**Hand-over note: wafer prober for a sensor maker's test room**

The customer makes sensor chips on 150 mm wafers and wants bad dies found before sawing. They need a semi-automatic wafer prober with cassette loading, on a floor console. It steps each wafer, die by die, under a card of needles while their own tester measures. An operator sets up each lot and then leaves it to run.

**Volume and price:** 60 a year, middle of the market.

**It must accept**
- Wafers 150 mm across, 0.675 mm thick, 28 g, with a 57.5 mm flat that arrives at any angle.
- H-bar cassettes, one in and one out: 25 slots at 4.76 mm, the first 14.53 mm up, 143 mm high.
- Needle cards 114.3 mm wide and 1.6 mm thick, tips 6 mm below the underside, pressing with up to 15 N in all.
- A stereo microscope with a 76 mm body and 110 mm working distance. It moves aside for card changes and, once locked, stays put under a 20 N push.
- The tester's 50-way D connector. The wafer's back is a test terminal, so it must be insulated from the machine.

**Performance**
- Every die reachable.
- Needles land within 0.02 mm.
- Wafer height at the needles stays within 0.03 mm, at full needle force.
- Next die, 5 mm away, in contact within 0.5 s.
- Stop button or an opened guard halts all drives. The wafer stays held and does not drop.

**Site**
- At most 1400 mm wide, 1100 mm deep with the keyboard stowed, and 1800 mm high.
- At most 450 kg. It is rolled in, then stands firm.
- 115 V, 60 Hz, at most 8 A.
- House air at 5 bar on G1/8; vacuum 70 kPa below atmosphere on 6 x 4 tube.
- Clean test room, 18 to 25 °C, two shifts.

The designer's answer:

## What the needles ask for

The card and its tester wiring stay still and the wafer moves. To reach every die, the wafer's centre must travel 75 mm each way from the needles in X and Y. The worst load is 15 N on an edge die, 75 mm off the chuck's axis. The 0.5 s step includes breaking and remaking contact, so the lift must be quick as well as the stage.

## Four choices that set the layout

| Choice | Taken | Rejected, and why |
|---|---|---|
| Loader position | Beside the prober, on a cabinet 1120 wide | Behind it: 661 + 690 = 1351 mm deep, over the 1100 limit |
| Wafer onto chuck | Vacuum paddle and three lift pins | Belts running onto the chuck: at 43 mm apart they would cut slots across all four vacuum rings |
| Chuck lift | Eccentric cam, 6 mm throw | Screw of 2 mm lead: one turn too many drives the wafer 2 mm into the needles, while the cam's top lies 0.2 mm above contact |
| Base plate | 20 mm steel with six windows | Solid: 71 kg more, or 467 kg in all |

## From cassette to chuck

Two screw-driven elevators index the cassettes. To bring the top slot down to the belts takes 119 mm; they have 125. Round belts carry the wafer left to an aligner. There two jaws centre it, and a vacuum spindle turns it until a sensor finds the flat.

The paddle swings on a 163 mm radius, with the spindle at +35.5° and the loading place at -35.5°, so one plain pivot serves both. Its slot holds with 345 mm² x 0.07 MPa = 24 N; the wafer weighs 0.28 N.

## Stage, lift and rotation

Profile rails and preloaded 12 x 4 ball screws carry X and Y. Stepper motors drive them through 1:1 toothed belts. A 200-step motor moves 0.02 mm a full step, so at eight microsteps to the step it moves 0.0025 mm.

The Y rails lie left of the needles. This leaves the floor under the chuck free for a lapped steel plate, on which an air foot steadies the carriage. The price is an overhanging beam.

That beam is a full steel plate, 92 x 13 mm. In aluminium, with a window for the limit sensors' leads and 56 mm of plate beside it, 15 N at the needles, 152 mm beyond the Y blocks, would bend it 15 x 152³/(3 x 69 000 x 10 250) = 0.025 mm without help from the X rails or air foot. The stem adds about 0.008 mm at an edge die, which would make 0.033 mm before any twist, over the 0.03 mm allowed. The steel plate bends 0.025 x 69/210 x 56/92 = 0.005 mm. A die at the wafer's front edge also twists it, as the needles then press 128.5 mm in front of the X rails' middle line: 15 x 128.5² x 152/(80 000 x 61 400) = 0.008 mm. The leads lie on top and pass under the screw's bearing block in a 9 x 6 mm groove, which adds at most 5% to either figure. The steel puts 3.7 kg more on the Y stage.

Contact falls at 75° of the cam; between dies it waits at 55°, with the wafer 0.9 mm below the needles. Above contact only 6 x (1 - sin 75°) = 0.2 mm of lift remains, so at the nominal card height a lost count drives the wafer no further than that into the needles.

The stem runs in a preloaded ball cage, which lets it lift and turn without play. A bronze hub turns the chuck 8° each way through a ceramic key. An alumina disc, insulating washers and the same ceramic key keep the chuck off earth; the lift pins are PEEK.

If the motor is cut, a phenolic ring pressed with 15 N brakes the cam: 15 N x 16 mm x 0.33 = 0.08 N m. About 10 N of chuck weight and spring pull asks 10 x 6 mm = 0.06 N m.

## Setting the card height

The card slides into two grooved rails under a 245 mm ring in the platen. The platen is hinged 238 mm behind the needles and rests on a dial 200 mm in front. One turn of 1 mm pitch moves the needles 1 x 238/438 = 0.54 mm, or 0.025 mm for each of 22 marks. A gas spring holds the platen open for cleaning.

## Materials and processes at 60 a year

Cutting, bending and machining suit this volume. The large casting needs only a pattern.

| Pieces | Material | Process, and what it asks |
|---|---|---|
| Cabinet, shelf stand | Mild steel S235 | Tube sawn, sheet laser cut, welded, powder coated; shims and wide holes take up weld scatter between the two frames |
| Covers | Steel DC01, 1.5 mm | Laser cut, bent; inside radius one thickness, relieved corners |
| Prober bed | Aluminium A356 | Sand cast, aged, milled; 3° draft, 16 mm skin over ribs |
| Lapped plate | Steel C45 | Laser cut, ground, lapped |
| Beam, carriage, blocks | Steel C45 for the beam, aluminium 6061 for the others | Milled; steel blackened, aluminium anodised; corners rounded for the cutter |
| Platen | Aluminium 6061 | Routed, powder coated |
| Stem, sleeve | Stainless 440C | Turned, hardened, ground |
| Chuck | Aluminium 6061 | Turned, lapped, gold over nickel for contact |
| Insulator | Alumina | Pressed, fired, lapped |
| Rotation hub | Bronze CuSn12 | Turned; belt teeth cut in its rim |
| Round-belt pulleys, jaws | Acetal | Turned, milled |

Bought: rails, screws, bearings, motors, cylinders, valves, sensors, microscope and focus mount, computer, monitor, supplies, castors and feet.

## Order of assembly

1. Fit castors, feet and electronics to the base plate, then lower the welded cabinet over them.
2. Build the prober complete on its bed. Set it on four screw jacks, which level the chuck to the paddle.
3. Build the loader on its own plate and slide it in from the right.
4. Add tray, hood, shelf stand, monitor and lamp.
5. Fit the card holder and the panels, then calibrate.

## Check against the brief

The model that follows doesn't yet have the changes asked for under safe stop. All of them must be in it before release.

| Target | Verdict |
|---|---|
| Wafers, cassettes, cards | Met by size: chuck 156 mm for 150, elevator travel 125 mm for 119, card grooves 114.6 mm from floor to floor for 114.3, and 3.2 mm high for 1.6 |
| Every die | Met: 75 mm each way is needed, and limit sensors trip at -78 and +98.5 in X, -132 and +78 in Y |
| Needles within 0.02 mm | To be tested; screw error must be mapped. From 18 to 25 °C, 244 mm of steel screw and beam against aluminium bed and platen shift the needles 244 x 7 x 0.0000115 = 0.02 mm in Y, the whole allowance, and 196 mm shift them 0.016 mm in X, so the control must correct for temperature; how is still to be worked out |
| Height within 0.03 mm | To be tested: the beam's bend, its twist and the stem make 0.005 + 0.008 + 0.008 = 0.021 mm, which leaves 0.009 mm for the rails and the chuck's face |
| Step in 0.5 s | To be tested: 0.14 s for 5 mm at 1 m/s² plus 0.06 s of cam is 0.2 s before settling |
| Microscope | Met: focus lies 24 mm above the lower end of its 55 mm travel, and it slides clear of the opening |
| 20 N push | To be tested: at friction 0.15 the lock needs 133 N, or 0.16 N m at the knob |
| Tester, insulated wafer | Met: 50-way socket; insulated chuck with its own coaxial jack |
| Safe stop | Missed in part: the contactor cuts the motors, but a cylinder caught in mid-stroke runs on to its end, 10 mm at most. Only the front cover and the platen have interlocks; the cassettes stand open to the hand. Both cassettes and their elevators need a guard with a switch in the stop loop, and the five cylinders need shut-off valves at their own ports, which close when the loop opens. Valves at the manifold can't stop them, as 400 mm of hose holds about 2000 mm³ of air and a stroke takes only 550; how far they still run on the air shut in is to be tested. Still to be worked out: how the guard opens for two cassettes whose tops reach 1083 mm, close to a shelf at 1212, and lets the wafers through at belt height; how its switch joins the stop loop, of which only the air valves' feed reaches the loader; and which valves fit the cylinders' M3 ports, 30 mm apart. Vacuum stays on; the brake relies on dry friction and is to be tested |
| Size | Met: 1252 of 1400 wide, 976 of 1100 deep (about 1000 with the monitor leads), 1626 of 1800 high |
| 450 kg | Met on the mass budget, 396 kg, to which the cassette guard adds its own weight; weigh the first machine |
| Rolled in, stands firm | Met: nine castors, then four feet rated 2.5 kN; if only two bear, each takes about 396 x 9.81 / 2 = 1940 N |
| 8 A | Not shown: 3.2 + 1.3 + 1.0 + 0.7 = 6.2 A leaves out power factor, and a mean below 6.2/8 = 0.78 breaks the limit. Supplies, computer and monitor must be chosen by their rated current at 115 V |
| Air, vacuum | Met: G1/8 inlet regulated to 4 bar; barb for 6 x 4 tube |
| Clean room, two shifts | To be tested: particles and wear at the belts and brake ring |
| Middle price | Not costed |

**Weak spots**
- A full turn of the height dial also tilts the card by 1/438, or 0.13°. Across a 5 mm die that is 0.01 mm.
- The wafer on the raised paddle passes 1.8 mm below the card rails, or 1.1 mm with the height dial a full turn down. The tolerances that eat into this gap must be added up before release.
- After a stop, only friction holds X and Y. This stays open: how far they coast must be worked out, and if they can drag a wafer under the needles, both screws need brakes.

design.py (build123d, millimetres) builds the pieces and their assembly, and ends with product, the parts list, where each made piece names the folder of its shop programs. Its other words: bodies: what moves as one, the first standing still; joins: how the copies of a body hold; joints: a tree, each at 0 in the pose drawn; stops: copies that meet at the end of a range; loops: pins that close a linkage; couples: gears, screws, belts and cables; followers: pushed along until they touch; springs: their two ends; order: each copy with the way it comes from, and how far; show: about six seconds of the product at work; carries: the load of its use; yearly: how many are made in a year; spec: the ratings, loads, sizes and flows of such a product; drives: what moves each axis; tools: tool points with their payload; harnesses: wires and cables with their ends, holds and runs, cut to length. Part 1 of 12:

FILE: design.py
"""Semi-automatic wafer prober for 150 mm wafers, with cassette loader, on a steel console."""

import math

from build123d import *


# ================================================================ Sizes
# x runs from the cabinet's left face, y from its front face, z from the floor.

SHEET = 1.5  # covers and panels; the inside bend radius is one thickness
THICK_SHEET, WINDOW_T, FOIL_T = 2, 1.5, 0.5  # plates that carry switches and sockets; windows; the paddle's foil

# Castor
CASTOR_D = 50  # wheel diameter
CASTOR_W = 25  # tread width
CASTOR_H = 70  # total height, floor to plate top
CASTOR_PL = 60  # plate length
CASTOR_PW = 60  # plate width
CASTOR_PT = 3  # plate thickness
CASTOR_HX = 48  # bolt holes apart, along the plate's length
CASTOR_HY = 48  # bolt holes apart, along its width
CASTOR_HOLE = 6.2  # bolt hole
CASTOR_OFF = 23  # axle behind the swivel axis
CASTOR_HUB = 28  # hub length, between the fork's legs
CASTOR_AXLE = 8  # axle rivet
CASTOR_T = 3  # fork sheet thickness
CASTOR_RACE = 46  # diameter of the swivel bearing
CASTOR_RH = 8  # height of the swivel bearing

# Tray slide
SLIDE_H = 27  # height of the slide
SLIDE_L = 350  # length, shut
SLIDE_DEEP = 10  # thickness, from cabinet to drawer
SLIDE_T = 1.0  # steel thickness
SLIDE_BALL = 3.5  # ball diameter
SLIDE_DH = 19.8  # height of the drawer rail
SLIDE_CX = [37, 165, 325]  # screw holes of the cabinet rail, back from the front end
SLIDE_DX = [35, 175, 315]  # screw holes of the drawer rail, back from the front end
SLIDE_HOLE = 4.3  # screw hole

# Console
CAB_W, CAB_D = 1120, 640
BASE_D, BASE_T, CASTOR_INSET = 915, 20, 70
LEVELLER_D, LEVELLER_THREAD, LEVELLER_IN, LEVELLER_SPAN = 50, 12, 14, 790  # pad, stud, its length in the plate, feet apart
BASE_RIM, BASE_SPINE, BASE_WINDOW_YS, FLOOR_T = 105, 90, ((105, 412), (502, 595), (655, 810)), 3
TUBE, TUBE_WALL, REAR_POST = 30, 3, 60
FRAME_Z = CASTOR_H + BASE_T
DECK_Z, DECK_T = 740, 3
FRAME_TOP = DECK_Z - DECK_T
KNEE_Z, KNEE_T = 512, 2
MULLION_X, CROSS_RAIL_X = 418, 520
LONG_RAIL, SIDE_RAIL = CAB_W - 2 * TUBE, CAB_D - TUBE - REAR_POST
SILL_Z = FRAME_Z + TUBE
LOW_OPENING, SIDE_OPENING = KNEE_Z - TUBE - SILL_Z, FRAME_TOP - TUBE - SILL_Z
LEFT_OPENING, RIGHT_OPENING = MULLION_X - 1.5 * TUBE, CAB_W - MULLION_X - 1.5 * TUBE
PANEL_GAP, PANEL_INSET, PANEL_RETURN, NOTCH_D = 1, 2, 15, 22
TAB, TAB_T, TAB_INSET, MAGNET_D, MAGNET_T = 30, 3, 22, 20, 3
NOTCH_SPANS, CATCH_D, CATCH_DROP = (274, 500, 352, 352), 27, 5
TRUNK_HOLE, TRUNK_XY, LEAD_HOLE = 50, (800, 570), 25
UPRIGHT, UPRIGHT_YS, FOOT_T = 50, (715, 890), 8
TIE_Y, TIE_Z, TIE_H, TIE_T, TIE_HOLE_Y, TIE_HOLE_ZS = 607, 553, 180, 5, 20, (66, 129)
TIE_GAP, TIE_SHIM, TIE_HOLE, WASHER_6 = 3, 1, 12, 3  # shims and wide holes take up the scatter of the two welded frames
BASE_W = CAB_W + 2 * TIE_GAP  # of base plate and shelf stand
SHELF_W, SHELF_D, SHELF_T, SHELF_Y, SHELF_Z = 1194, 480, 16, 452, 1212
BEAM_W, BEAM_H, BEAM_Y = 25, 50, 555
DUCT, DUCT_WALL, DUCT_X, GLAND_HOLE = 50, 2, 636, 16.2  # hole for a cable gland M16
POLE_D, POLE_WALL, POLE_Z, POLE_CLAMP_ZS = 18, 1.5, 845, (865, 1190)
LAMP_D, LAMP_Z, LAMP_BASE, LAMP_LENS, LAMP_CAP = 58, 1473, 88, 55, 10
MONITOR_W, MONITOR_H, MONITOR_TILT, SCREEN_W, SCREEN_H, SCREEN_Z = 400, 358, 3, 325, 244, 202
TRAY_X, TRAY_Y, TRAY_Z, TRAY_W, TRAY_D, TRAY_H, TRAY_T = 333, -250, 633, 524, 330, 47, 2
SLIDE_Y, SLIDE_Z, TRAY_TRAVEL = 5, 656, 245
RACK_W, RACK_3U, COMPUTER_W, COMPUTER_D = 482.6, 133.35, 430, 450  # 19 inch rack case
FAN, FAN_HOLES = 120, 105

# Covers
FRONT_Y, LEDGE_Z, LEDGE_D, RISER_H, RISER_D = -8, 911, 78, 24, 21
COVER_X, COVER_W, COVER_H = -3, 519, 157
HEAD_NOTCH = (273, 362)
HINGE_XS, HINGE_Y, HINGE_Z, HINGE_L, KNUCKLE = (113, 400), -3.5, 754, 45, 7
BUTTON, BUTTON_HOLE = 20, 16
LEFT_X, LEFT_W, LEFT_Y, LEFT_D, LEFT_TOP = -18, 128, 102, 503, 933
SHELL_X, SHELL_END, SHELL_REAR, SIDE_TOP = 518, 1150, 685, 932
SHELL_FOOT, KEY_WAY = 54, 10  # holes in the deck let a key reach the shell's screws
LID_X, LID_W, LID_D, LID_T, LID_PIVOT, CONSOLE_Z = 546, 520, 72, 3, (-15, 903), 890
HOOD_X, HOOD_Y, HOOD_W, HOOD_TOP = 645, 288, 490, 983
BAY, BAY_D, LOBE_Y = (52, 277), 232, 107
STATUS_W, STATUS_H, STATUS_D, STATUS_LAMPS, STATUS_PITCH = 402, 101, 28, 16, 21.5

# Prober
WAFER_D, WAFER_T, WAFER_FLAT = 150, 0.675, 57.5  # 150 mm wafer with a primary flat
PROBE_X, PROBE_Y = 328, 318  # centre of the platen's opening
BED_Z, BED_T, BED_SKIN, BED_FRONT, BED_REAR, BED_RIGHT = 787, 35, 16, 4, 665, 516
BED_WING = (636, 520)  # corner of the wing under the right platen column
BED_BAY, BED_RIB, BED_FRONT_BAYS = 120, 14, ((194, 160), (350, 92))
SLING_XYS = [(100, 55), (410, 55), (40, 640), (530, 560)]  # M8 for eye bolts
JACK_D, JACK_H, JACK_STUD, JACK_POCKET, JACK_FLATS, JACK_FLAT_H = 30, 17, 24, 8, 27, 7
LAPPED_W, LAPPED_D, LAPPED_T = 322, 424, 15
LAPPED_CLAMPS = [(x, 0) for x in (12 - LAPPED_W / 2, LAPPED_W / 2 - 12)]  # holes for holding it on the mill
X_RANGE, Y_RANGE, THETA = (-80, 100), (-145, 80), 8
# Profile rails: width, height, hole pitch, hole, counterbore, its depth; block: height, width, length, holes along, across
RAIL_12, BLOCK_12 = (12, 8, 25, 3.5, 6, 4.5), (13, 27, 34.7, 15, 20)
RAIL_15, BLOCK_15 = (15, 10, 40, 3.5, 6, 4.5), (16, 32, 42, 20, 25)
RAIL_20, BLOCK_20 = (20, 17.5, 60, 6, 9.5, 8.5), (30, 44, 77.5, 36, 32)
Y_RAIL_XS, Y_RAIL_Y, Y_RAIL_L, Y_BLOCK_YS = (40, 160), 345, 390, (12, 108)
X_RAIL_YS, X_RAIL_X, X_RAIL_L, X_BLOCK_XS = (25, 82), 13, 270, (-24, 30)
Y_BEAM_T, SOLE_T = 13, 6
SCREW_D, SCREW_LEAD, X_THREAD, Y_THREAD, SCREW_HEIGHT = 12, 4, 279, 457, 40
X_SCREW_Y, Y_SCREW_X, Y_PAD, SCREW_WAY = 43, 100, 6, SCREW_D + 2
NUT_HOLES = 22.6  # four holes on a circle of 32
BEARING_SEAT, BUSH_SEAT, DOWEL_FIT = 21.99, 31.98, 0.02  # light press fits for 608 and 708 bearings, LM20UU ball bushes and ISO 8734 dowels
BEARING_W, BEARING_NIP, BEARING_SHOULDER = 7, 0.3, 19  # the matched pair stands proud of its seat, so the cover clamps the outer rings
JOURNAL_D, BEARING_SPACER_L, LOCK_NUT_FLATS, LOCK_NUT_L, SCREW_END = 8, 7.5, 14, 6.5, -48.5  # the lock nut stands clear of the block
PEDESTAL_W, BEARING_COVER_HOLES = 32, 22
PIN_5_SEAT, AXLE_BUSH_SEAT = 4.95, 7  # reamed for a pressed pin of 5 and for the axles' bushes
LID_PIVOT_HOLE, PLATEN_PIVOT_HOLE, POST_DOWEL_HOLE = 4.05, 8.05, 6.02  # reamed to turn or slip on their dowels
MOTOR_OFFSET, MOTOR_FACE, PULLEY_START = 97.5, -15, -22  # belt of 85 teeth on two pulleys of 20
MOTOR_EAR, BELT_TAKE_UP = 5, 3  # the motor slides in slots to tension its belt
NEMA_23, NEMA_17, NEMA_11 = 47.14, 31, 23  # hole pitches of the motor flanges
SHAFT_23, SMALL_SHAFT = 6.35, 5  # shafts of the NEMA 23 motors and of the smaller ones
CARRIAGE_H, BOSS_Z, BOSS_TOP, NOSE_TOP = 60, 49, 68, 65
CARRIAGE_HOLES, CARRIAGE_GRIP = ((-21, 61), (21, 61), (0, 95), (-28, 25)), 39.5  # screws into the sole
CAM_X, CAM_Z, CAM_THROW = 40, 20, 6
CAM_D, ROLLER_D, ROLLER_W = 20, 27, 4  # a 6704 bearing on the eccentric
RECESS_L, RECESS_W, RECESS_DEPTH = 20, 11, 3
LIFT_PILOT_SEAT, LIFT_PILOT_H, CAM_START = 38.2, 1.6, 7
# The lift's brake: 15 N on a dry phenolic ring hold 0.08 N m, against 0.055 from the chuck's weight and spring
BRAKE_DISC_D, BRAKE_DISC_T, BRAKE_RING_BORE, BRAKE_RING_T, BRAKE_LUG_W, BRAKE_LUG_R = 36, 1.7, 29, 2, 11, 23.5
WAVE_OD, WAVE_ID, WAVE_T, WAVE_FREE = 37.6, 31, 0.25, 4
WAVE_H = round(CAM_START - BRAKE_DISC_T - BRAKE_RING_T - LIFT_PILOT_H, 1)
STEM_D, STEM_L, SLEEVE_D, SLEEVE_L = 12, 74, 21, 34
TAPPET_T, TAPPET_FOOT, TAPPET_FOOT_D, TAPPET_CRANK, TAPPET_TAIL = 5, 6, 18, 19.5, 19
SLEEVE_DROP, SLEEVE_BORE, SLEEVE_MOUTH, BALL_CAGE_L, BALL_ROWS, BALL_PRELOAD = 22, 16, 13, 45, 8, 0.004
SPRING_D, SPRING_WIRE, SPRING_COILS, SPRING_FREE, SPRING_Y = 6, 0.6, 20, 24, -22.5  # 0.36 N/mm
STEM_FLANGE, STEM_FILLET, SLEEVE_RIM, CAM_ZS = 4, 0.8, 2.9, (7, 9, 14)
THETA_BORE, HUB_NECK = 23, 6.5
SLEEVE_SEAT, SLEEVE_RUN, CAM_SEAT = SLEEVE_D - 0.03, THETA_BORE - 0.04, CAM_D + 0.01
KEY_D, KEY_L, KEY_SEAT, KEY_HOLE, KEY_ANGLE = 5, 28, 6, 5.03, 270
THETA_SPAN, THETA_TEETH, HUB_D, HUB_H, HUB_RIM = 60, (20, 80), 48.5, 24, 8
THETA_PITCH = 2  # GT2 belt
THETA_PIN_D, THETA_PIN_L, THETA_PIN_Y, THETA_PIN_Z = 4, 30, 23, 51
THETA_SLOT_W, THETA_SLOT_Y, THETA_SLOT_H, NOSE_PIN = 10.5, 19, 14, PIN_5_SEAT + 0.02
THETA_FLAG_R, THETA_FLAG_ANGLE, FLAG_W = 55, 130, 12  # where the rotation's sensor stands
PIN_D, PIN_HOLE, PIN_WAY, PIN_CIRCLE, PIN_L, PIN_SEAT = 3, 2.9, 3.6, 38, 27.5, 8
AIR_FOOT_L, AIR_FILM, FOOT_PIN_D, FOOT_PIN_L = 81, 0.03, PIN_5_SEAT - 0.04, 8
FOOT_Y, FOOT_POST_D, FOOT_PAD, FOOT_PAD_T, FOOT_CORNER = -37, 12, 32, 8, 6
AIR_JET_D, AIR_JET_L, AIR_JET_BORE = 8, 6, 1
DATUM_D, DATUM_L, DATUM_PROUD = 3, 8, 2.5
SENSOR_H, SENSOR_GAP = 10, 3  # the limit sensors see from 2 to 5 above their faces
LIMIT_PAD = BLOCK_15[0] - SENSOR_GAP - SENSOR_H  # under the Y limits
SOLE_FLAGS = (-30, 30.5)  # edges that the X limits see, at -78 and 98.5
CHUCK_D, CHUCK_T, INSULATOR_D, INSULATOR_T = 156, 12, 28, 5  # wafer chuck 150
CARRIER_R, CARRIER_W, CARRIER_T, CARRIER_DROP, LEVEL_GAP = 58, 20, 6, 1, 0.5
# Ten degrees on a levelling screw tilt the chuck by 0.014 across the wafer
LEVEL_R, LEVEL_PAIR, LEVEL_D, LEVEL_PITCH, LEVEL_L = 50.5, 9, 4, 0.25, 6
SHOULDER_D, SHOULDER_T, SHOULDER_NECK, SHOULDER_L = 7, 1, 4.2, 2.5  # insulating washers under the carrier's screws
GROOVES, PORT_ANGLE = (31, 44, 57, 66), 135  # vacuum rings
PLATEN_Z, PLATEN_T, OPENING_D, REBATE_D, REBATE = 971, 16, 232, 245, 3.7  # a card ring of 4 stands proud, under the clips
CLAMP_CIRCLE, CLAMP_ANGLES, CLIP_HEEL = 262, (30, 150, 210, 330), 7
CONTACT, APART = 75, 55  # cam angles with the wafer on the needles, 0.2 of overtravel in hand, and 0.9 below them
PROBE_CARD_W, NEEDLE_DROP = 114.3, 6  # the 4.5 inch probe card, 1.6 thick; its needles' tips below its underside
CARD_RING_D, CARD_RING_BORE, CARD_RING_T = REBATE_D - 0.2, 228, 4
CARD_RAIL_L, CARD_RAIL_W, CARD_RAIL_H, CARD_LEDGE, CARD_GROOVE, CARD_CLAMPS = 188, 14, 11, 2, (6, 3.2), 90
DIAL_XY, DIAL_D, DIAL_PITCH, DIAL_MARKS, DIAL_TIP = (-193, -200), 36, 1, 22, 4
DIAL_MARK_RADII, DIAL_THREAD = (12.5, 17.5), 12
DIAL_GROOVE, DIAL_GROOVE_ZS = 7, (2, 3)  # for a DIN 6799 clip
COLUMN_X, COLUMN_Y, COLUMN_W, COLUMN_D, CAP_T, TONGUE = 272, 238, 60, 30, 12, 20
PIVOT_DROP, PLATEN_LIFT = 9, 13.9
STRUT_EYES, STRUT_X, STRUT_ARM_T = ((-138, -4), (-230, -1)), 43, 8  # y and z from the platen's pivot
STRUT_D, STRUT_ROD, STRUT_TUBE_L, STRUT_EYE_W, STRUT_PIN_THREAD, STRUT_LUG_H = 15, 6, 68, 10, 8, 17
INTERLOCK_W, INTERLOCK_L, INTERLOCK_HOLES, ACTUATOR_T, INTERLOCK_GAP = 13, 36, 22, 7, 3  # coded switch and its magnet
POST_SWITCH_Z, POST_SWITCH_FLAT, POST_SWITCH_PLATE = PLATEN_Z - ACTUATOR_T - INTERLOCK_GAP - INTERLOCK_W / 2 - BED_Z, 7, 3
POST_X, POST_Y, POST_Z, POST_D, POST_H, POST_FLAT, POST_BOLT_Z = -57, 500, 815, 76, 319, 34, 850
ARM_X, ARM_L, ARM_T, ARM_H, ARM_Z = -35, 565, 25, 63, 1082.5
SCOPE_RAIL_X, SCOPE_RAIL_L, SCOPE_X, SCOPE_STOP_X, FOCUS_X = 266, 516, 120, 489, 8
SCOPE_BORE, SCOPE_RING_D, SCOPE_RING_H, SCOPE_RING_TOP = 76, 83, 24, 70  # ring for a stereo microscope body of 76
FOCUS_RANGE, FOCUS_LEAD, WORKING_DISTANCE = (-45, 10), 25, 110
FOCUS_W, FOCUS_BODY_YS, FOCUS_PLATE_ZS, FOCUS_FOOT, FOCUS_WINDOW = 58, (-18, 47), (45, 59), -15, (33, 6, -4.5)
PINION_Y, PINION_Z, PINION_D, FOCUS_KNOB_D, FOCUS_KNOB_END = 15, 25, 8, 47, 56
NOSE_D, NOSE_L, RING_LIGHT_D, RING_LIGHT_H, RING_LIGHT_DROP = 70, 68, 88, 18, 54
ZOOM_W, ZOOM_H, ZOOM_KNOB_Z, EYE_SPAN, EYE_TUBE_L = 96, 118, 55, 62, 58
HEAD_W, HEAD_D, HEAD_H, HEAD_ARM_W, HEAD_REACH, SCANNER_SEAT = 47, 70, 39, 38, 174, 16
SCANNER_Z, PRISM, PRISM_STEP = 19, 10, 14
BARREL_D, BARREL_L, BARREL_FLAT, BARREL_ROLL, BARREL_CAP_T, LAMP_HOUSE_Z, LAMP_HOUSE_FLATS, LAMP_HOUSE_L = 31, 28, 13.5, 15, 2, 15, 17, 22
BARREL_BORE, BARREL_SPIGOT, LIGHT_WAY, LENS_D, LENS_T, SPLITTER = 15, 12, 8, 12, 4, 10
LAMP_SEAT, LAMP_SEAT_L, SCAN_LAMP_D, SCAN_LAMP_L, DETECTOR_D, DETECTOR_L, DETECTOR_Z = 10, 5, 6, 16, 5, 19, 23
GLUE_GAP = 0.05  # on the diameter of a bonded seat
SOLDER_TAG, TAG_PITCH = 2, 2.5
LOCK_X, LOCK_Z, LOCK_W, LOCK_ZS, LOCK_L, LOCK_KNOB_D = -62, 23.5, 16, (4, 113), 125, 28
LOCK_THREAD, LOCK_GROOVE, LOCK_GROOVE_ZS = 12, 4, (2.2, 3)  # for a DIN 6799 clip
WALL_X, WALL_W, WALL_TOP, CHANNEL_D, CHANNEL_H = 20, 390, 878, 32, 12
BOX_X, BOX_TOP, BOX_L, BOX_D, BOX_SKIRT, BOX_LEG, WASHER_5 = 355, 862, 170, 55, 27, 76, 1
BNC_THREAD, INKER_THREAD, JACK_DEPTH, JACK_TAG = 9.5, 8, 8, 4  # BNC bulkhead jack 3/8-32 and M8 panel socket
CLINCH_HOLE = 6.4  # for a self-clinching nut M5
DSUB_FLANGE, DSUB_HOLES, JACK_POST, DSUB_HOOD = (67, 15.4), 61.1, 5, 36.5  # D-sub 50, shell DD of IEC 60807
DSUB_REAR_SHELL, DSUB_CUT_OUT = (55.1, 13.3), (55.8, 14.2)  # mounted from the front, so the rear shell passes both coated sheets

# Loader
LOADER_Z, LOADER_T = 757, 10
TRACK_Y, CROSSING_X, ALIGNER_X = 197, 825, 615
BELT_TOP, CORD, CORD_R, GAUGE = 950, 2.5, 6.25, 43
AXLE_Z = BELT_TOP - CORD_R - CORD / 2
LONG_TRACK, SHORT_TRACK, TRACK_W, TRACK_GAP = 205, 130, 36, 35
OUTPUT_TAIL, OVER_LIFT, HANDOVER_Z = 34, 2, 946.5  # the output track rises above the others; top of spindle and lift pins
TRACK_MOTOR, LEG_X, LEG_DROP = (45, -35.5), 72, 52
STROKE, CYL_T, CYL_W, CYL_L, CYL_PLATE, CYL_PORTS = 10, 16, 37, 45, 7.5, (-8, -38)  # twin-rod air cylinder
CYL_Z = AXLE_Z - LEG_DROP - CYL_PLATE - STROKE
WORK_DECK_Z, WORK_DECK_T, GUARD_GAP, GUARD_T = 912, 3, 45, 6
ALIGNER_STEPS, ALIGNER_SLOT_YS, ALIGNER_SLOT_W = ((-21, 51), (-7, 68), (8, 85)), (-34, 21), 6
SWING_X, SWING_Y, PADDLE_Z, PADDLE_T, SWING_CLEAR = 520, 330, 942.5, 2.5, 64
PADDLE_R = round(math.hypot(ALIGNER_X - SWING_X, SWING_Y - TRACK_Y), 1)  # to the wafer's centre
BLADE_X, BLADE_YS, BLADE_WS = -27, (-75, -208), (18, 14)  # the blade's middle line, and its root and tip
BLADE_GROOVE, BLADE_CRANK, PADDLE_BOSS = (70, 5), -14, 12
HUB_BORE, HUB_SEAL_ID, HUB_SEAL, HUB_GLAND = 5.03, 6, 1.5, (9.1, 1.15)
JAW_ANGLE, JAW_W, JAW_TOP, STAND_HOLES = 32, 6, 25.5, 22
SWING = round(math.degrees(math.atan2(ALIGNER_X - SWING_X, SWING_Y - TRACK_Y)), 1)
ROD_D, ROD_SPAN, ROD_L, ELEVATOR_TRAVEL, LEAD_X = 20, 126, 240, 125, -19
PLATFORM_Z, PLATFORM_T = 173, 10  # for an H-bar cassette of 25 slots, 4.76 apart
# Where the stage takes a wafer. It then draws it 19 forward, clear of the paddle, which rises 40 from the needles.
LOAD_X, LOAD_Y = 2 * SWING_X - ALIGNER_X - PROBE_X, TRACK_Y - PROBE_Y
ELEVATOR_HOME_XY, ELEVATOR_FLAG_L, SLOT_SENSOR_H, SLOT_SENSOR_GAP = (25, -35), 29, 15, 5  # the flag cuts the beam 3.5 above the bottom stop
H_BAR_Y, CASSETTE_W, CASSETTE_GUIDE, GUIDE_HOLES = -109, 160.5, (9, 50, 10), 34

# Electrics and air
BOARD_T, BOARD_INSET, STANDOFF = 1.6, 5, 8
CARD, CARD_PITCH, CARDS = (160, 100), 50, 4  # Eurocards
JUNCTION_BOARD, LOADER_BOARD, STATUS_BOARD = (170, 90), (220, 120), (360, 78)
STATUS_ROWS = (22, -6)
LINK_XS, MOTOR_SOCKET_X, SOCKET_PEGS, SOCKET_PEG_Y = (35, 60), 50, 16.7, 45.36  # pegs of the angled Micro-Fit sockets
CAGE_W, CAGE_D, CAGE_H, CAGE_T, CAGE_LIP, KEEPER_W = 170.5, 200, 115, 2, 18, 26
GUIDE_W, GUIDE_D, GUIDE_PEGS, PEG_HOLE = 8, 6, 76, 4.4
BRACKET_W, BRACKET_T, BRACKET_FOOT = 180, 2, 20
DIN_W, DIN_H, DIN_L, DIN_SEAT = 35, 7.5, 216, 5.5  # top hat rail 35 x 7.5 to EN 60715
# Devices on the rail: width, height, depth, height of the front, depth of the shoulders
END_STOP, CONTACTOR, MOTOR_BREAKER, MAINS_BREAKER, TERMINALS = (9.5, 44, 30, 24, 20), (45, 58, 73, 34.8, 51), (53.4, 85, 68, 45, 44), (35.6, 85, 68, 45, 44), (31, 84, 30, 76, 22)
POLE_PITCH, CLAMP_PITCH, SUPPLY_PITCH = 6.2, 13, 9.5
MANIFOLD_L, MANIFOLD_W, MANIFOLD_H, STATION, GALLERY_D, GALLERY_Z, EXHAUST_Y = 232, 44, 20, 16, 4.2, 8, 9
VALVE_W, VALVE_L, VALVE_H = 15, 60, 22
TOWER_SOCKET_L = 13
PAD, PAD_H, SADDLE_L, SADDLE_W, SADDLE_H = 12.5, 4, 22, 15, 6.5  # mounts for cable ties


# ================================================================ Features

X, Y, Z = Vector(1, 0, 0), Vector(0, 1, 0), Vector(0, 0, 1)
ADD, CUT = Mode.ADD, Mode.SUBTRACT
STANDING = (Align.CENTER, Align.CENTER, Align.MIN)
# Turns that point a piece's z to the front, rear, right, left or down.
TO_FRONT, TO_REAR, TO_RIGHT, TO_LEFT, DOWN = Rot(90, 0, 0), Rot(-90, 0, 0), Rot(0, 90, 0), Rot(0, -90, 0), Rot(180, 0, 0)


def span(width, middle=0):
    return middle - width / 2, middle + width / 2


def grid(dx, dy, z=0, x=0, y=0):
    """The four corners of a hole pattern."""
    return [(u, v, z) for u in span(dx, x) for v in span(dy, y)]


def polar(d, angles, z=0):
    return [(d / 2 * math.cos(math.radians(a)), d / 2 * math.sin(math.radians(a)), z) for a in angles]


def point(place, at=(0, 0, 0)):
    return (place * Pos(*at)).position


def heading(place, way=Z):
    return point(place, way) - point(place)


def block(xs, ys, zs, mode=ADD):
    with Locations((sum(xs) / 2, sum(ys) / 2, sum(zs) / 2)):
        Box(*(abs(b - a) for a, b in (xs, ys, zs)), mode=mode)


def rod(d, length, *starts, way=Z, mode=ADD):
    with Locations(*[Plane(start, z_dir=way) for start in starts or [(0, 0, 0)]]):
        Cylinder(d / 2, length, align=STANDING, mode=mode)


def bore(d, depth, *starts, way=Z):
    rod(d, depth, *starts, way=way, mode=CUT)


def outline(corners):
    """A sketch through corners (u, v) or (u, v, radius)."""
    with BuildSketch() as sketch:
        Polygon(*[c[:2] for c in corners], align=None)
        for u, v, radius in [c for c in corners if len(c) == 3 and c[2]]:
            fillet(sketch.vertices().sort_by_distance((u, v, 0))[0], radius)
    return sketch.sketch


def rectangle(us, vs, radius=0):
    return [(us[0], vs[0], radius), (us[1], vs[0], radius), (us[1], vs[1], radius), (us[0], vs[1], radius)]


def hexagon(flats):
    return [p[:2] for p in polar(flats / math.cos(math.pi / 6), range(0, 360, 60))]


def prism(corners, axis, ends, mode=ADD):
    """An outline extruded between two places on an axis; its corners are (y, z) for x, (x, z) for y, (x, y) for z."""
    plane, way = {"x": (Plane.YZ, X), "y": (Plane.XZ, Y), "z": (Plane.XY, Z)}[axis]
    extrude(Pos(way * min(ends)) * (plane * outline(corners)), abs(ends[1] - ends[0]), dir=way, mode=mode)


def turned(corners, mode=ADD):
    """An outline of (radius, z) revolved about z."""
    revolve(Plane.XZ * outline(corners), Axis.Z, mode=mode)


def ring(outer, inner, zs, mode=ADD):
    turned(rectangle((inner / 2, outer / 2), zs), mode)


def pin(d, zs, lead=0.5):
    """A round with a lead-in at both ends."""
    r = d / 2
    turned([(0, zs[0]), (r - lead, zs[0]), (r, zs[0] + lead), (r, zs[1] - lead), (r - lead, zs[1]), (0, zs[1])])


def flutes(circle, d, count, zs):
    bore(d, zs[1] - zs[0], *polar(circle, [360 * (k + 0.5) / count for k in range(count)], zs[0]))


def box_tube(w, h, length, axis, wall=TUBE_WALL):
    prism(rectangle(span(w), span(h), wall + 1), axis, (0, length))
    prism(rectangle(span(w - 2 * wall), span(h - 2 * wall), 1), axis, (0, length), CUT)


def folded(path, t=SHEET):
    """The section of a sheet with square bends; the metal lies to the left of the path."""
    ways = [(Vector(*b) - Vector(*a)).normalized() for a, b in zip(path, path[1:])]
    near, far = [], []
    for k, corner in enumerate(path):
        before, after = ways[max(k - 1, 0)], ways[min(k, len(ways) - 1)]
        turn = round(before.cross(after).Z)
        other = Vector(*corner) + Z.cross(before + after * abs(turn)) * t
        near.append((*corner, {0: 0, 1: 2 * t, -1: t}[turn]))
        far.append((other.X, other.Y, {0: 0, 1: t, -1: 2 * t}[turn]))
    return near + far[::-1]


def pan(xs, ys, left=0, right=0, front=0, back=0, t=SHEET, side=-1):
    """A sheet whose outer face is z = 0, with walls of those heights bent to one side; corners are relieved and stay 0.2 open."""
    bend = 2 * t
    for ends, walls, axis, others, other_walls in ((xs, (left, right), "y", ys, (front, back)), (ys, (front, back), "x", xs, (left, right))):
        path = [(ends[0], walls[0])] * bool(walls[0]) + [(ends[0], 0), (ends[1], 0)] + [(ends[1], walls[1])] * bool(walls[1])
        inset = [bool(other_walls[0]), -bool(other_walls[1])]
        prism([(u, side * v, r) for u, v, r in folded(path, t)], axis, [o + bend * i for o, i in zip(others, inset)])
        for end, inward, height in zip(ends, (t, -t), walls):
            if height and axis == "y":
                block((end, end + inward), [o + (t + 0.2) * i for o, i in zip(others, inset)], (side * (bend + t), side * height))
            elif height:
                block(others, (end, end + inward), (side * (bend + t), side * height))


def belt_loop(wheels, grow=0):
    """The sketch that a belt encloses, running anticlockwise round wheels (u, v, radius)."""
    normals = []
    for (u, v, r), (u2, v2, r2) in zip(wheels, wheels[1:] + wheels[:1]):
        normals.append(math.atan2(v2 - v, u2 - u) - math.acos((r - r2) / math.hypot(u2 - u, v2 - v)))

    def rim(k, angle):
        u, v, r = wheels[k % len(wheels)]
        return u + (r + grow) * math.cos(angle), v + (r + grow) * math.sin(angle)

    with BuildSketch() as sketch:
        with BuildLine():
            for k, leaves in enumerate(normals):
                meets = normals[k - 1]
                ThreePointArc(rim(k, meets), rim(k, meets + (leaves - meets) % math.tau / 2), rim(k, leaves))
                Line(rim(k, leaves), rim(k + 1, leaves))
        make_face()
    return sketch.sketch


def round_corners(builder, radius, *spots):
    """A fillet on the edge nearest each spot, as an end mill leaves it."""
    fillet([builder.edges().sort_by_distance(spot)[0] for spot in spots], radius)


def rail_holes(rail, length):
    count = int((length - 10) // rail[2]) + 1
    return [((k - (count - 1) / 2) * rail[2], 0, rail[1] - rail[5]) for k in range(count)]


# ================================================================ Screws

PITCH = {2.5: 0.45, 3: 0.5, 4: 0.7, 5: 0.8, 6: 1, 8: 1.25, 10: 1.5, 12: 1.75}
CLEARANCE = {2.5: 2.9, 3: 3.4, 4: 4.5, 5: 5.5, 6: 6.6, 8: 9, 10: 11}
CAP_HEAD = {2.5: 4.5, 3: 5.5, 4: 7, 5: 8.5, 6: 10, 8: 13, 10: 16}
STANDARD = {"Cap": "ISO4762", "Button": "ISO7380", "Sunk": "ISO10642", "Set": "ISO4026"}
SCREW_AT = {}


class Screws:
    """Like screws at points of one or several pieces. way: where the shanks point; grip: what they clamp; sink: counterbore depth."""

    def __init__(self, kind, d, length, frames, points, grip, way=-Z, sink=0):
        self.kind, self.d, self.length, self.grip, self.sink = kind, d, length, grip, sink
        frames = frames if isinstance(frames, list) else [frames]
        self.places = [frame * Plane(at, z_dir=-way).location for frame in frames for at in points]
        fitted = SCREW_AT.setdefault((kind, d, length), [])
        self.names = [f"{kind} screw M{d}x{length}-{len(fitted) + k + 1}" for k in range(len(self.places))]
        self.each = len(points)
        fitted += self.places

    def seen_from(self, place):
        return [(place[0] if isinstance(place, list) else place).inverse() * p for p in self.places]


def clear(place, *groups):
    """Clearance holes, counterbores and countersinks for these screws, in the piece that stands at that place."""
    for g in groups:
        r = CLEARANCE[g.d] / 2
        if g.kind == "Sunk":
            mouth = [(r, r - 1.12 * g.d), (1.12 * g.d, 0), (0, 0)]
        elif g.sink:
            mouth = [(r, 0), (CAP_HEAD[g.d] / 2 + 0.5, 0), (CAP_HEAD[g.d] / 2 + 0.5, g.sink), (0, g.sink)]
        else:
            mouth = [(r, 0), (0, 0)]
        cut_holes([(0, -g.grip), (r, -g.grip), *mouth], g.seen_from(place))


def tap(place, *groups):
    """Tapped holes: the thread runs 1.5 pitches past the tip, the core drill 2 pitches further."""
    for g in groups:
        pitch = PITCH[g.d]
        thread, core = g.length + 1.5 * pitch, (g.d - pitch) / 2
        cut_holes([(0, -g.grip), (g.d / 2, -g.grip), (g.d / 2, -thread), (core, -thread), (core, -thread - 2 * pitch), (0, -thread - 2 * pitch)], g.seen_from(place))


def tap_through(place, wall, *groups):
    for g in groups:
        cut_holes(rectangle((0, g.d / 2), (-g.grip - wall, -g.grip)), g.seen_from(place))


def cut_holes(section, places):
    drill = Solid.revolve((Plane.XZ * outline(section)).face(), 360, Axis.Z)
    with Locations(*places):
        add(drill, mode=CUT)


def make_screw(kind, d, length):
    r, lead = d / 2, 0.12 * d
    top, key, head = {
        "Button": (0.55 * d, 0.6 * d, [(0.95 * d, 0), (0.95 * d, 0.08 * d), (0.86 * d, 0.22 * d), (0.39 * d, 0.55 * d)]),
        "Sunk": (0, 0.6 * d, [(1.12 * d, 0)]),
        "Set": (0, 0.5 * d, []),
    }.get(kind, (d, 0.8 * d, [(CAP_HEAD[d] / 2, 0), (CAP_HEAD[d] / 2, 0.9 * d), (CAP_HEAD[d] / 2 - 0.08 * d, d)]))
    with BuildPart() as screw:
        turned([(0, -length), (r - lead, -length), (r, lead - length), (r, -0.62 * d if kind == "Sunk" else 0), *head, (0, top)])
        prism(hexagon(key), "z", (top - 0.45 * d, top), CUT)
    return screw.part


# ================================================================ Console: places

BASE_AT = Pos(CAB_W / 2, BASE_D / 2, CASTOR_H)
CASTOR_AT = [Pos(x, y, CASTOR_H) * Rot(0, 0, -90) for x in (CASTOR_INSET, CAB_W / 2, CAB_W - CASTOR_INSET) for y in (CASTOR_INSET, BASE_D / 2, BASE_D - CASTOR_INSET)]
LEVELLER_XYS = grid(LEVELLER_SPAN, BASE_D - 2 * CASTOR_INSET)
LEVELLER_AT = [BASE_AT * Pos(*at) for at in LEVELLER_XYS]
SIDE_XS, FACE_YS = (TUBE / 2, CAB_W - TUBE / 2), (TUBE / 2, CAB_D - TUBE / 2)
FRONT_POST_AT = [Pos(x, TUBE / 2, FRAME_Z) for x in SIDE_XS]
REAR_POST_AT = [Pos(x, CAB_D - REAR_POST / 2, FRAME_Z) for x in SIDE_XS]
SILL_AT = [Pos(TUBE, y, FRAME_Z + TUBE / 2) for y in FACE_YS]
LONG_RAIL_AT = [Pos(TUBE, y, z - TUBE / 2) for z in (KNEE_Z, FRAME_TOP) for y in FACE_YS]
SIDE_RAIL_AT = [Pos(x, TUBE, z - TUBE / 2) for z in (SILL_Z, FRAME_TOP) for x in SIDE_XS]
CROSS_RAIL_AT = Pos(CROSS_RAIL_X, TUBE, FRAME_TOP - TUBE / 2)
MULLION_AT = [Pos(MULLION_X, y, SILL_Z) for y in FACE_YS]
KNEE_POST_AT = Pos(MULLION_X, FACE_YS[1], KNEE_Z)
KNEE_SHELF_AT, DECK_AT = Pos(0, 0, KNEE_Z), Pos(0, 0, FRAME_TOP)
DUCT_AT = Pos(DUCT_X, 2, FRAME_TOP - TUBE - DUCT / 2)
SWITCH_PLATE_AT = DUCT_AT * Pos(0, -2, 0) * TO_FRONT
DUCT_CAP_AT = DUCT_AT * Pos(0, CAB_D - 2, 0) * TO_REAR

# A panel's origin is the middle of its outer face, with y up. Front left, front right, right side, left side.
PANEL_SIZES = [(LEFT_OPENING, LOW_OPENING), (RIGHT_OPENING, LOW_OPENING), (SIDE_RAIL, SIDE_OPENING), (SIDE_RAIL, SIDE_OPENING)]
PANEL_AT = [
    Pos(TUBE + LEFT_OPENING / 2, PANEL_INSET, SILL_Z + LOW_OPENING / 2) * TO_FRONT,
    Pos(CAB_W - TUBE - RIGHT_OPENING / 2, PANEL_INSET, SILL_Z + LOW_OPENING / 2) * TO_FRONT,
    Pos(CAB_W - PANEL_INSET, TUBE + SIDE_RAIL / 2, SILL_Z + SIDE_OPENING / 2) * Rot(0, 0, 90) * TO_FRONT,
    Pos(PANEL_INSET, TUBE + SIDE_RAIL / 2, SILL_Z + SIDE_OPENING / 2) * Rot(0, 0, -90) * TO_FRONT,
]
MAGNET_AT = [at * Pos(*p) for at, (w, h) in zip(PANEL_AT, PANEL_SIZES) for p in grid(w - 2 * TAB_INSET, h - TAB, -SHEET - MAGNET_T)]
CATCH_AT = [at * Pos(x, h / 2 - PANEL_GAP, 0) for at, (_, h), apart in zip(PANEL_AT, PANEL_SIZES, NOTCH_SPANS) for x in span(apart)]
CATCH_TAB_AT = [at * Pos(0, PANEL_GAP - TAB / 2, -SHEET) for at in CATCH_AT]
REAR_PANEL_AT = Pos(CAB_W / 2, CAB_D, (FRAME_Z + KNEE_Z) / 2) * TO_REAR
FAN_XY, INLET_XY = (-330, -80), (-60, 110)  # y runs down
FAN_AT, INLET_AT = REAR_PANEL_AT * Pos(*FAN_XY, 0), REAR_PANEL_AT * Pos(*INLET_XY, SHEET)
FLOOR_AT = Pos(CAB_W / 2, CAB_D / 2, FRAME_Z)
COMPUTER_AT = Pos(800, 60, FRAME_Z + FLOOR_T)
SUPPLY_AT = [Pos(x, 450, FRAME_Z + FLOOR_T) for x in (165, 315)]

GLAND_AT = [DUCT_AT * Pos(DUCT / 2, 88, 6) * TO_RIGHT, KNEE_SHELF_AT * Pos(530, 545, KNEE_T)]
EARTH_AT, BLOCK_EARTH_AT, EARTH_LUG, EARTH_WASHER = FLOOR_AT * Pos(-110, 230, 0), FLOOR_AT * Pos(-135, 200, 0), 1, 0.6
CORD_CLAMP_AT, MAINS_CORD, CORD_CLAMP_HOLES = Pos(735, 575, FRAME_Z + FLOOR_T), 7, 20
PANEL_EARTH_AT = INLET_AT * Pos(-40, 0, 0) * DOWN
EARTH_STUD_AT = [EARTH_AT, PANEL_EARTH_AT, BLOCK_EARTH_AT]  # one lug on each
EARTH_WASHER_AT = [at * Pos(0, 0, sheet + EARTH_LUG) for at, sheet in zip(EARTH_STUD_AT, (FLOOR_T, SHEET, FLOOR_T))]
# Sockets at the computer's back: mains, keyboard, serial line, video
COMPUTER_PORTS = [Pos(x, COMPUTER_D, z) * TO_REAR for x, z in ((-175, 45), (-150, 110), (-90, 110), (20, 60))]

UPRIGHT_XS, BEAM_L = span(BASE_W - UPRIGHT, CAB_W / 2), BASE_W - 2 * UPRIGHT
FOOT_AT = [Pos(x, y, FRAME_Z) for x in UPRIGHT_XS for y in UPRIGHT_YS]
UPRIGHT_AT = [at * Pos(0, 0, FOOT_T) for at in FOOT_AT]
TIE_AT = [Pos(x, TIE_Y, TIE_Z) for x in span(BASE_W + TIE_T, CAB_W / 2)]
TIE_SHIM_AT = [at * Pos(s * (TIE_T / 2 + TIE_SHIM * (k + 0.5)), TIE_HOLE_Y, 0) for k in range(TIE_GAP // TIE_SHIM) for at, s in zip(TIE_AT, (1, -1))]
SHELF_BEAM_AT = [Pos((CAB_W - BEAM_L) / 2, y, SHELF_Z - BEAM_H / 2) for y in (BEAM_Y + BEAM_W / 2, BASE_D - BEAM_W / 2)]
SHELF_ARM_AT = [Pos(x, BEAM_Y + BEAM_W, SHELF_Z - BEAM_H / 2) for x in span(BEAM_L - BEAM_W, CAB_W / 2)]
SHELF_AT = Pos(CAB_W / 2, SHELF_Y, SHELF_Z)
LOOP_AT = [Pos(x, BEAM_Y + BEAM_W / 2, SHELF_Z - BEAM_H) for x in (365, 455, 672)]
POLE_AT = Pos(UPRIGHT_XS[1], BASE_D + POLE_D / 2, POLE_Z)
POLE_CLAMP_AT = [Pos(UPRIGHT_XS[1], BASE_D, z) for z in POLE_CLAMP_ZS]
LAMP_AT = POLE_AT * Pos(0, 0, LAMP_Z - POLE_Z)
MONITOR_AT = Pos(940, 480, SHELF_Z + SHELF_T)
BEZEL = Rot(-MONITOR_TILT, 0, 0) * TO_FRONT

TRAY_AT = Pos(TRAY_X, TRAY_Y, TRAY_Z)
# A slide's x runs to the front and its z toward the tray.
SLIDE_AT = [Plane((TRAY_X + s * (TRAY_W / 2 + SLIDE_DEEP), SLIDE_Y, SLIDE_Z), -Y, X * -s).location for s in (-1, 1)]
RUNNER_AT = [at * Pos(TRAY_TRAVEL, 0, 0) for at in SLIDE_AT]
HANGER_AT = [Pos(TRAY_X + s * (TRAY_W / 2 + SLIDE_DEEP + DECK_T / 2), SLIDE_Y, SLIDE_Z) for s in (-1, 1)]

CASTOR_SCREWS = Screws("Cap", 6, 12, CASTOR_AT, grid(CASTOR_HX, CASTOR_HY, -CASTOR_PT), CASTOR_PT, Z)
SILL_SCREWS = Screws("Cap", 6, 25, SILL_AT, [(x, 0, -TUBE / 2 - BASE_T) for x in (*span(800, LONG_RAIL / 2), *span(300, LONG_RAIL / 2))], BASE_T, Z)
FOOT_SCREWS = Screws("Cap", 10, 20, FOOT_AT, [(0, 0, -9)], 9, Z, sink=11)
TIE_SCREWS = [Screws("Button", 6, 16, at, [(-s * (TIE_T / 2 + WASHER_6), TIE_HOLE_Y, z) for z in TIE_HOLE_ZS], WASHER_6 + TIE_T + TIE_GAP, X * s) for at, s in zip(TIE_AT, (1, -1))]
CATCH_SCREWS = Screws("Button", 4, 10, CATCH_AT, [(0, -CATCH_DROP, SHEET)], 2 * SHEET)
REAR_PANEL_SCREWS = Screws("Button", 5, 8, REAR_PANEL_AT, grid(CAB_W - TUBE, 340, SHEET), SHEET)
FAN_SCREWS = Screws("Button", 4, 8, FAN_AT, grid(FAN_HOLES, FAN_HOLES, SHEET), SHEET)
FLOOR_SCREWS = Screws("Cap", 5, 12, FLOOR_AT, grid(LONG_RAIL - 30, 320, FLOOR_T), FLOOR_T)
COMPUTER_SCREWS = Screws("Cap", 5, 12, COMPUTER_AT, grid(COMPUTER_W + 24, 340, 2, y=COMPUTER_D / 2), 2 + FLOOR_T)
SUPPLY_SCREWS = Screws("Cap", 4, 6, SUPPLY_AT, grid(80, 230, 2), 2)
CORD_CLAMP_SCREWS = Screws("Cap", 4, 16, CORD_CLAMP_AT, [(0, y, 12) for y in span(CORD_CLAMP_HOLES)], 12)
SHELF_SCREWS = Screws("Sunk", 5, 20, SHELF_BEAM_AT, [(x, 0, BEAM_H / 2 + SHELF_T) for x in (BEAM_L / 2, *span(900, BEAM_L / 2))], SHELF_T)
POLE_SCREWS = Screws("Button", 4, 8, POLE_CLAMP_AT, [(x, 2, 0) for x in span(34)], 2, -Y)
LAMP_SCREW = Screws("Set", 6, 8, LAMP_AT, [(0, POLE_D / 2 + 8, 10)], POLE_D / 2 + 8 - LAMP_D / 2, -Y)
SLIDE_SCREWS = Screws("Button", 4, 5, SLIDE_AT, [(-x, 0, SLIDE_T) for x in SLIDE_CX[1:]], SLIDE_T)
TRAY_STOP_Y = TRAY_Y + TRAY_D + TRAY_TRAVEL + 2.5
TRAY_STOPS = Screws("Button", 5, 25, [Pos(0, TRAY_STOP_Y - SLIDE_Y, 19) * at for at in SLIDE_AT], [(0, 0, -DECK_T)], 0, Z)
RUNNER_SCREWS = Screws("Button", 4, 5, RUNNER_AT, [(-x, 0, SLIDE_DEEP - SLIDE_T) for x in SLIDE_DX[:2]], SLIDE_T, Z)


# ================================================================ Console: pieces


def base_plan():
    return rectangle(span(BASE_W), span(BASE_D), 4)


def base_windows():
    return [rectangle(sorted((s * BASE_SPINE / 2, s * (CAB_W / 2 - BASE_RIM))), [y - BASE_D / 2 for y in ys], 25) for s in (-1, 1) for ys in BASE_WINDOW_YS]


def base_blank():
    with BuildPart() as blank:
        prism(base_plan(), "z", (0, BASE_T))
        for window in base_windows():
            prism(window, "z", (0, BASE_T), CUT)
    return blank.part


def make_base_plate():
    blank = base_blank()
    with BuildPart() as plate:
        add(blank)
        tap(BASE_AT, *BASE_TAPPED)
        clear(BASE_AT, *BASE_CLEAR)
        bore(LEVELLER_THREAD, BASE_T, *LEVELLER_XYS)
    return plate.part


def make_levelling_foot():  # screwed down, it takes the weight off the castors
    r, stud = LEVELLER_D / 2, LEVELLER_THREAD / 2
    with BuildPart() as foot:
        turned([(0, -CASTOR_H), (r, -CASTOR_H), (r, 5 - CASTOR_H), (10, 16 - CASTOR_H), (stud, 16 - CASTOR_H), (stud, LEVELLER_IN - 1), (stud - 1, LEVELLER_IN), (0, LEVELLER_IN)])
        prism(hexagon(14), "z", (18 - CASTOR_H, 26 - CASTOR_H))
    return foot.part


def make_cabinet_floor():
    with BuildPart() as floor:
        prism(rectangle(span(LONG_RAIL - 4), span(CAB_D - 2 * TUBE - 4), 4), "z", (0, FLOOR_T))
        clear(FLOOR_AT, FLOOR_SCREWS, COMPUTER_SCREWS)
        tap_through(FLOOR_AT, FLOOR_T, SUPPLY_SCREWS, CAGE_SCREWS, DIN_SCREWS, BOND_SCREWS, CORD_CLAMP_SCREWS)
        bore(5, FLOOR_T, *[point(FLOOR_AT.inverse() * at) for at in (EARTH_AT, BLOCK_EARTH_AT)])
    return floor.part


def make_cord_clamp():  # it takes the pull of the monitor's cord
    with BuildPart() as clamp:
        prism(rectangle(span(10), span(CORD_CLAMP_HOLES + 10), 2), "z", (0, 12))
        bore(MAINS_CORD - 0.4, 10, (-5, 0, 6), way=X)
        clear(CORD_CLAMP_AT, CORD_CLAMP_SCREWS)
    return clamp.part

def make_castor_plate():
    with BuildPart() as plate:
        with Locations((0, 0, -CASTOR_PT / 2)):
            Box(CASTOR_PL, CASTOR_PW, CASTOR_PT)
        fillet(plate.edges().filter_by(Axis.Z), 2.5 * CASTOR_PT)
        with GridLocations(CASTOR_HX, CASTOR_HY, 2, 2):
            Hole(CASTOR_HOLE / 2)
        with Locations((0, 0, -CASTOR_PT)):  # upper ball race
            Cone(0.36 * CASTOR_RACE, 0.46 * CASTOR_RACE, 0.45 * CASTOR_RH, rotation=(180, 0, 0), align=(Align.CENTER, Align.CENTER, Align.MIN))
        floor = CASTOR_PT + CASTOR_RH + CASTOR_T
        with Locations((0, 0, -floor / 2 - 0.2)):  # king pin, riveted under the fork
            Cylinder(CASTOR_AXLE / 2 + 1, floor + 0.4 - CASTOR_PT)
        with Locations((0, 0, -floor - 0.2)):
            Cone(0.8 * CASTOR_AXLE + 1, 0.6 * CASTOR_AXLE, 0.3 * CASTOR_AXLE, rotation=(180, 0, 0), align=(Align.CENTER, Align.CENTER, Align.MIN))
        Cylinder(0.8 * CASTOR_AXLE, CASTOR_PT, mode=Mode.SUBTRACT)  # the pin's head lies sunk in the plate
    return plate.part


def make_castor_fork():
    top, axle = -CASTOR_PT - CASTOR_RH, CASTOR_D / 2 - CASTOR_H
    with BuildPart() as fork:
        with BuildSketch(Plane.YZ):  # bent sheet: a crown and two legs
            with Locations((0, top - CASTOR_H)):
                RectangleRounded(CASTOR_HUB + 2 * CASTOR_T, 2 * CASTOR_H, 2.5 * CASTOR_T)
                RectangleRounded(CASTOR_HUB, 2 * CASTOR_H - 2 * CASTOR_T, 1.5 * CASTOR_T, mode=Mode.SUBTRACT)
        extrude(amount=2 * CASTOR_D, both=True)
        with BuildSketch(Plane.XZ):  # outline from the side
            with Locations((-CASTOR_OFF, axle)):
                Circle(1.3 * CASTOR_AXLE)
            with Locations((0, top - CASTOR_RH / 2)):
                Rectangle(CASTOR_RACE, CASTOR_RH)
            make_hull()
        extrude(amount=CASTOR_D, both=True, mode=Mode.INTERSECT)
        with Locations((0, 0, top)):  # lower ball race
            Cone(CASTOR_RACE / 2, 0.46 * CASTOR_RACE, 0.5 * CASTOR_RH, align=(Align.CENTER, Align.CENTER, Align.MIN))
        with Locations((0, 0, top)):
            Cylinder(CASTOR_AXLE / 2 + 1.1, 3 * CASTOR_RH, mode=Mode.SUBTRACT)
        with Locations(Location((-CASTOR_OFF, 0, axle), (90, 0, 0))):
            Cylinder(CASTOR_AXLE / 2, CASTOR_HUB + 2 * CASTOR_T)
        for side in (-1, 1):  # the rivet's heads
            with BuildSketch(Plane((-CASTOR_OFF, side * (CASTOR_HUB / 2 + CASTOR_T), axle), (1, 0, 0), (0, side, 0))):
                Circle(0.8 * CASTOR_AXLE)
            extrude(amount=CASTOR_T / 2)
    return fork.part


def make_castor_wheel():
    with BuildPart() as wheel:
        with Locations(Location((-CASTOR_OFF, 0, CASTOR_D / 2 - CASTOR_H), (90, 0, 0))):
            Cylinder(CASTOR_D / 2, CASTOR_W)
        fillet(wheel.edges().filter_by(GeomType.CIRCLE), 0.16 * CASTOR_W)
        for side in (-1, 1):
            with Locations(Location((-CASTOR_OFF, side * CASTOR_W / 2, CASTOR_D / 2 - CASTOR_H), (90, 0, 0))):
                Cylinder(0.38 * CASTOR_D, 0.06 * CASTOR_W, mode=Mode.SUBTRACT)  # the rim lies in from the tread
                Cylinder(0.33 * CASTOR_D, 0.6 * CASTOR_W, mode=Mode.SUBTRACT)
        with Locations(Location((-CASTOR_OFF, 0, CASTOR_D / 2 - CASTOR_H), (90, 0, 0))):
            Cylinder(0.9 * CASTOR_AXLE + 2, CASTOR_HUB - 0.4)
            Cylinder(CASTOR_AXLE / 2 + 0.1, 2 * CASTOR_HUB, mode=Mode.SUBTRACT)
    return wheel.part


def make_front_post():
    with BuildPart() as post:
        box_tube(TUBE, TUBE, FRAME_TOP - FRAME_Z, "z")
    return post.part


def make_rear_post():
    with BuildPart() as post:
        box_tube(TUBE, REAR_POST, FRAME_TOP - FRAME_Z, "z")
        tap_through(REAR_POST_AT, TUBE_WALL, REAR_PANEL_SCREWS)
        tap_through(REAR_POST_AT, TUBE, TIE_SCREWS[0])  # both walls, so that one post serves both sides
    return post.part


def make_sill():
    with BuildPart() as rail:
        box_tube(TUBE, TUBE, LONG_RAIL, "x")
        tap_through(SILL_AT, TUBE_WALL, SILL_SCREWS)
        tap_through(SILL_AT[1], TUBE_WALL, BOND_SCREWS)  # earth bond
    return rail.part


def make_frame_tube(length, axis):
    with BuildPart() as tube:
        box_tube(TUBE, TUBE, length, axis)
    return tube.part


def make_long_rail():
    return make_frame_tube(LONG_RAIL, "x")


def make_side_rail():
    return make_frame_tube(SIDE_RAIL, "y")


def make_cross_rail():  # under the joint of prober and loader
    return make_frame_tube(CAB_D - 2 * TUBE, "y")


def make_mullion():
    return make_frame_tube(LOW_OPENING, "z")


def make_knee_post():
    return make_frame_tube(FRAME_TOP - TUBE - KNEE_Z, "z")


def make_knee_shelf():
    edge = PANEL_INSET + PANEL_RETURN + 1
    with BuildPart() as shelf:
        block((TUBE + 1, CAB_W - TUBE - 1), (4, CAB_D - 4), (0, KNEE_T))
        block((edge, CAB_W - edge), (TUBE + 1, CAB_D - REAR_POST - 1), (0, KNEE_T))
        block(span(TUBE + 10, MULLION_X), (CAB_D - TUBE - 5, CAB_D), (0, KNEE_T), CUT)
        bore(TRUNK_HOLE, KNEE_T, (*TRUNK_XY, 0))
        bore(LEAD_HOLE, KNEE_T, point(KNEE_SHELF_AT.inverse() * LEAD_GROMMET_AT), way=-Z)
        bore(GLAND_HOLE, KNEE_T, point(KNEE_SHELF_AT.inverse() * GLAND_AT[1]), way=-Z)
    return shelf.part


def make_top_deck():
    with BuildPart() as deck:
        prism(rectangle((0, CAB_W), (0, CAB_D), 4), "z", (0, DECK_T))
        bore(TRUNK_HOLE, DECK_T, (*TRUNK_XY, 0))
        bore(KEY_WAY, DECK_T, *[(*tuple(point(at))[:2], 0) for at in SHELL_SCREWS.places])
        clear(DECK_AT, MOUNT_SCREWS, LOADER_SCREWS)
    return deck.part


def make_mains_duct():
    with BuildPart() as duct:
        box_tube(DUCT, DUCT, CAB_D - THICK_SHEET, "y", DUCT_WALL)
        bore(GLAND_HOLE, DUCT_WALL, point(DUCT_AT.inverse() * GLAND_AT[0]), way=-X)
    return duct.part


def make_duct_cap():
    with BuildPart() as cap:
        prism(rectangle(span(DUCT), span(DUCT), 3), "z", (0, 3))
        prism(rectangle(span(DUCT - 3.96), span(DUCT - 3.96), 1), "z", (-12, 0))
        prism(rectangle(span(DUCT - 8), span(DUCT - 8), 1), "z", (-12, 0), CUT)
    return cap.part


def make_gland():
    with BuildPart() as gland:
        turned([(0, -8), (8, -8), (8, 0), (7.6, 0), (7.6, 5.5), (10.6, 5.5), (10.6, 19), (10, 20.2), (7.6, 25), (0, 25)])
        prism(hexagon(19), "z", (0, 3.5))
        bore(8, 33, (0, 0, -8))
    return gland.part
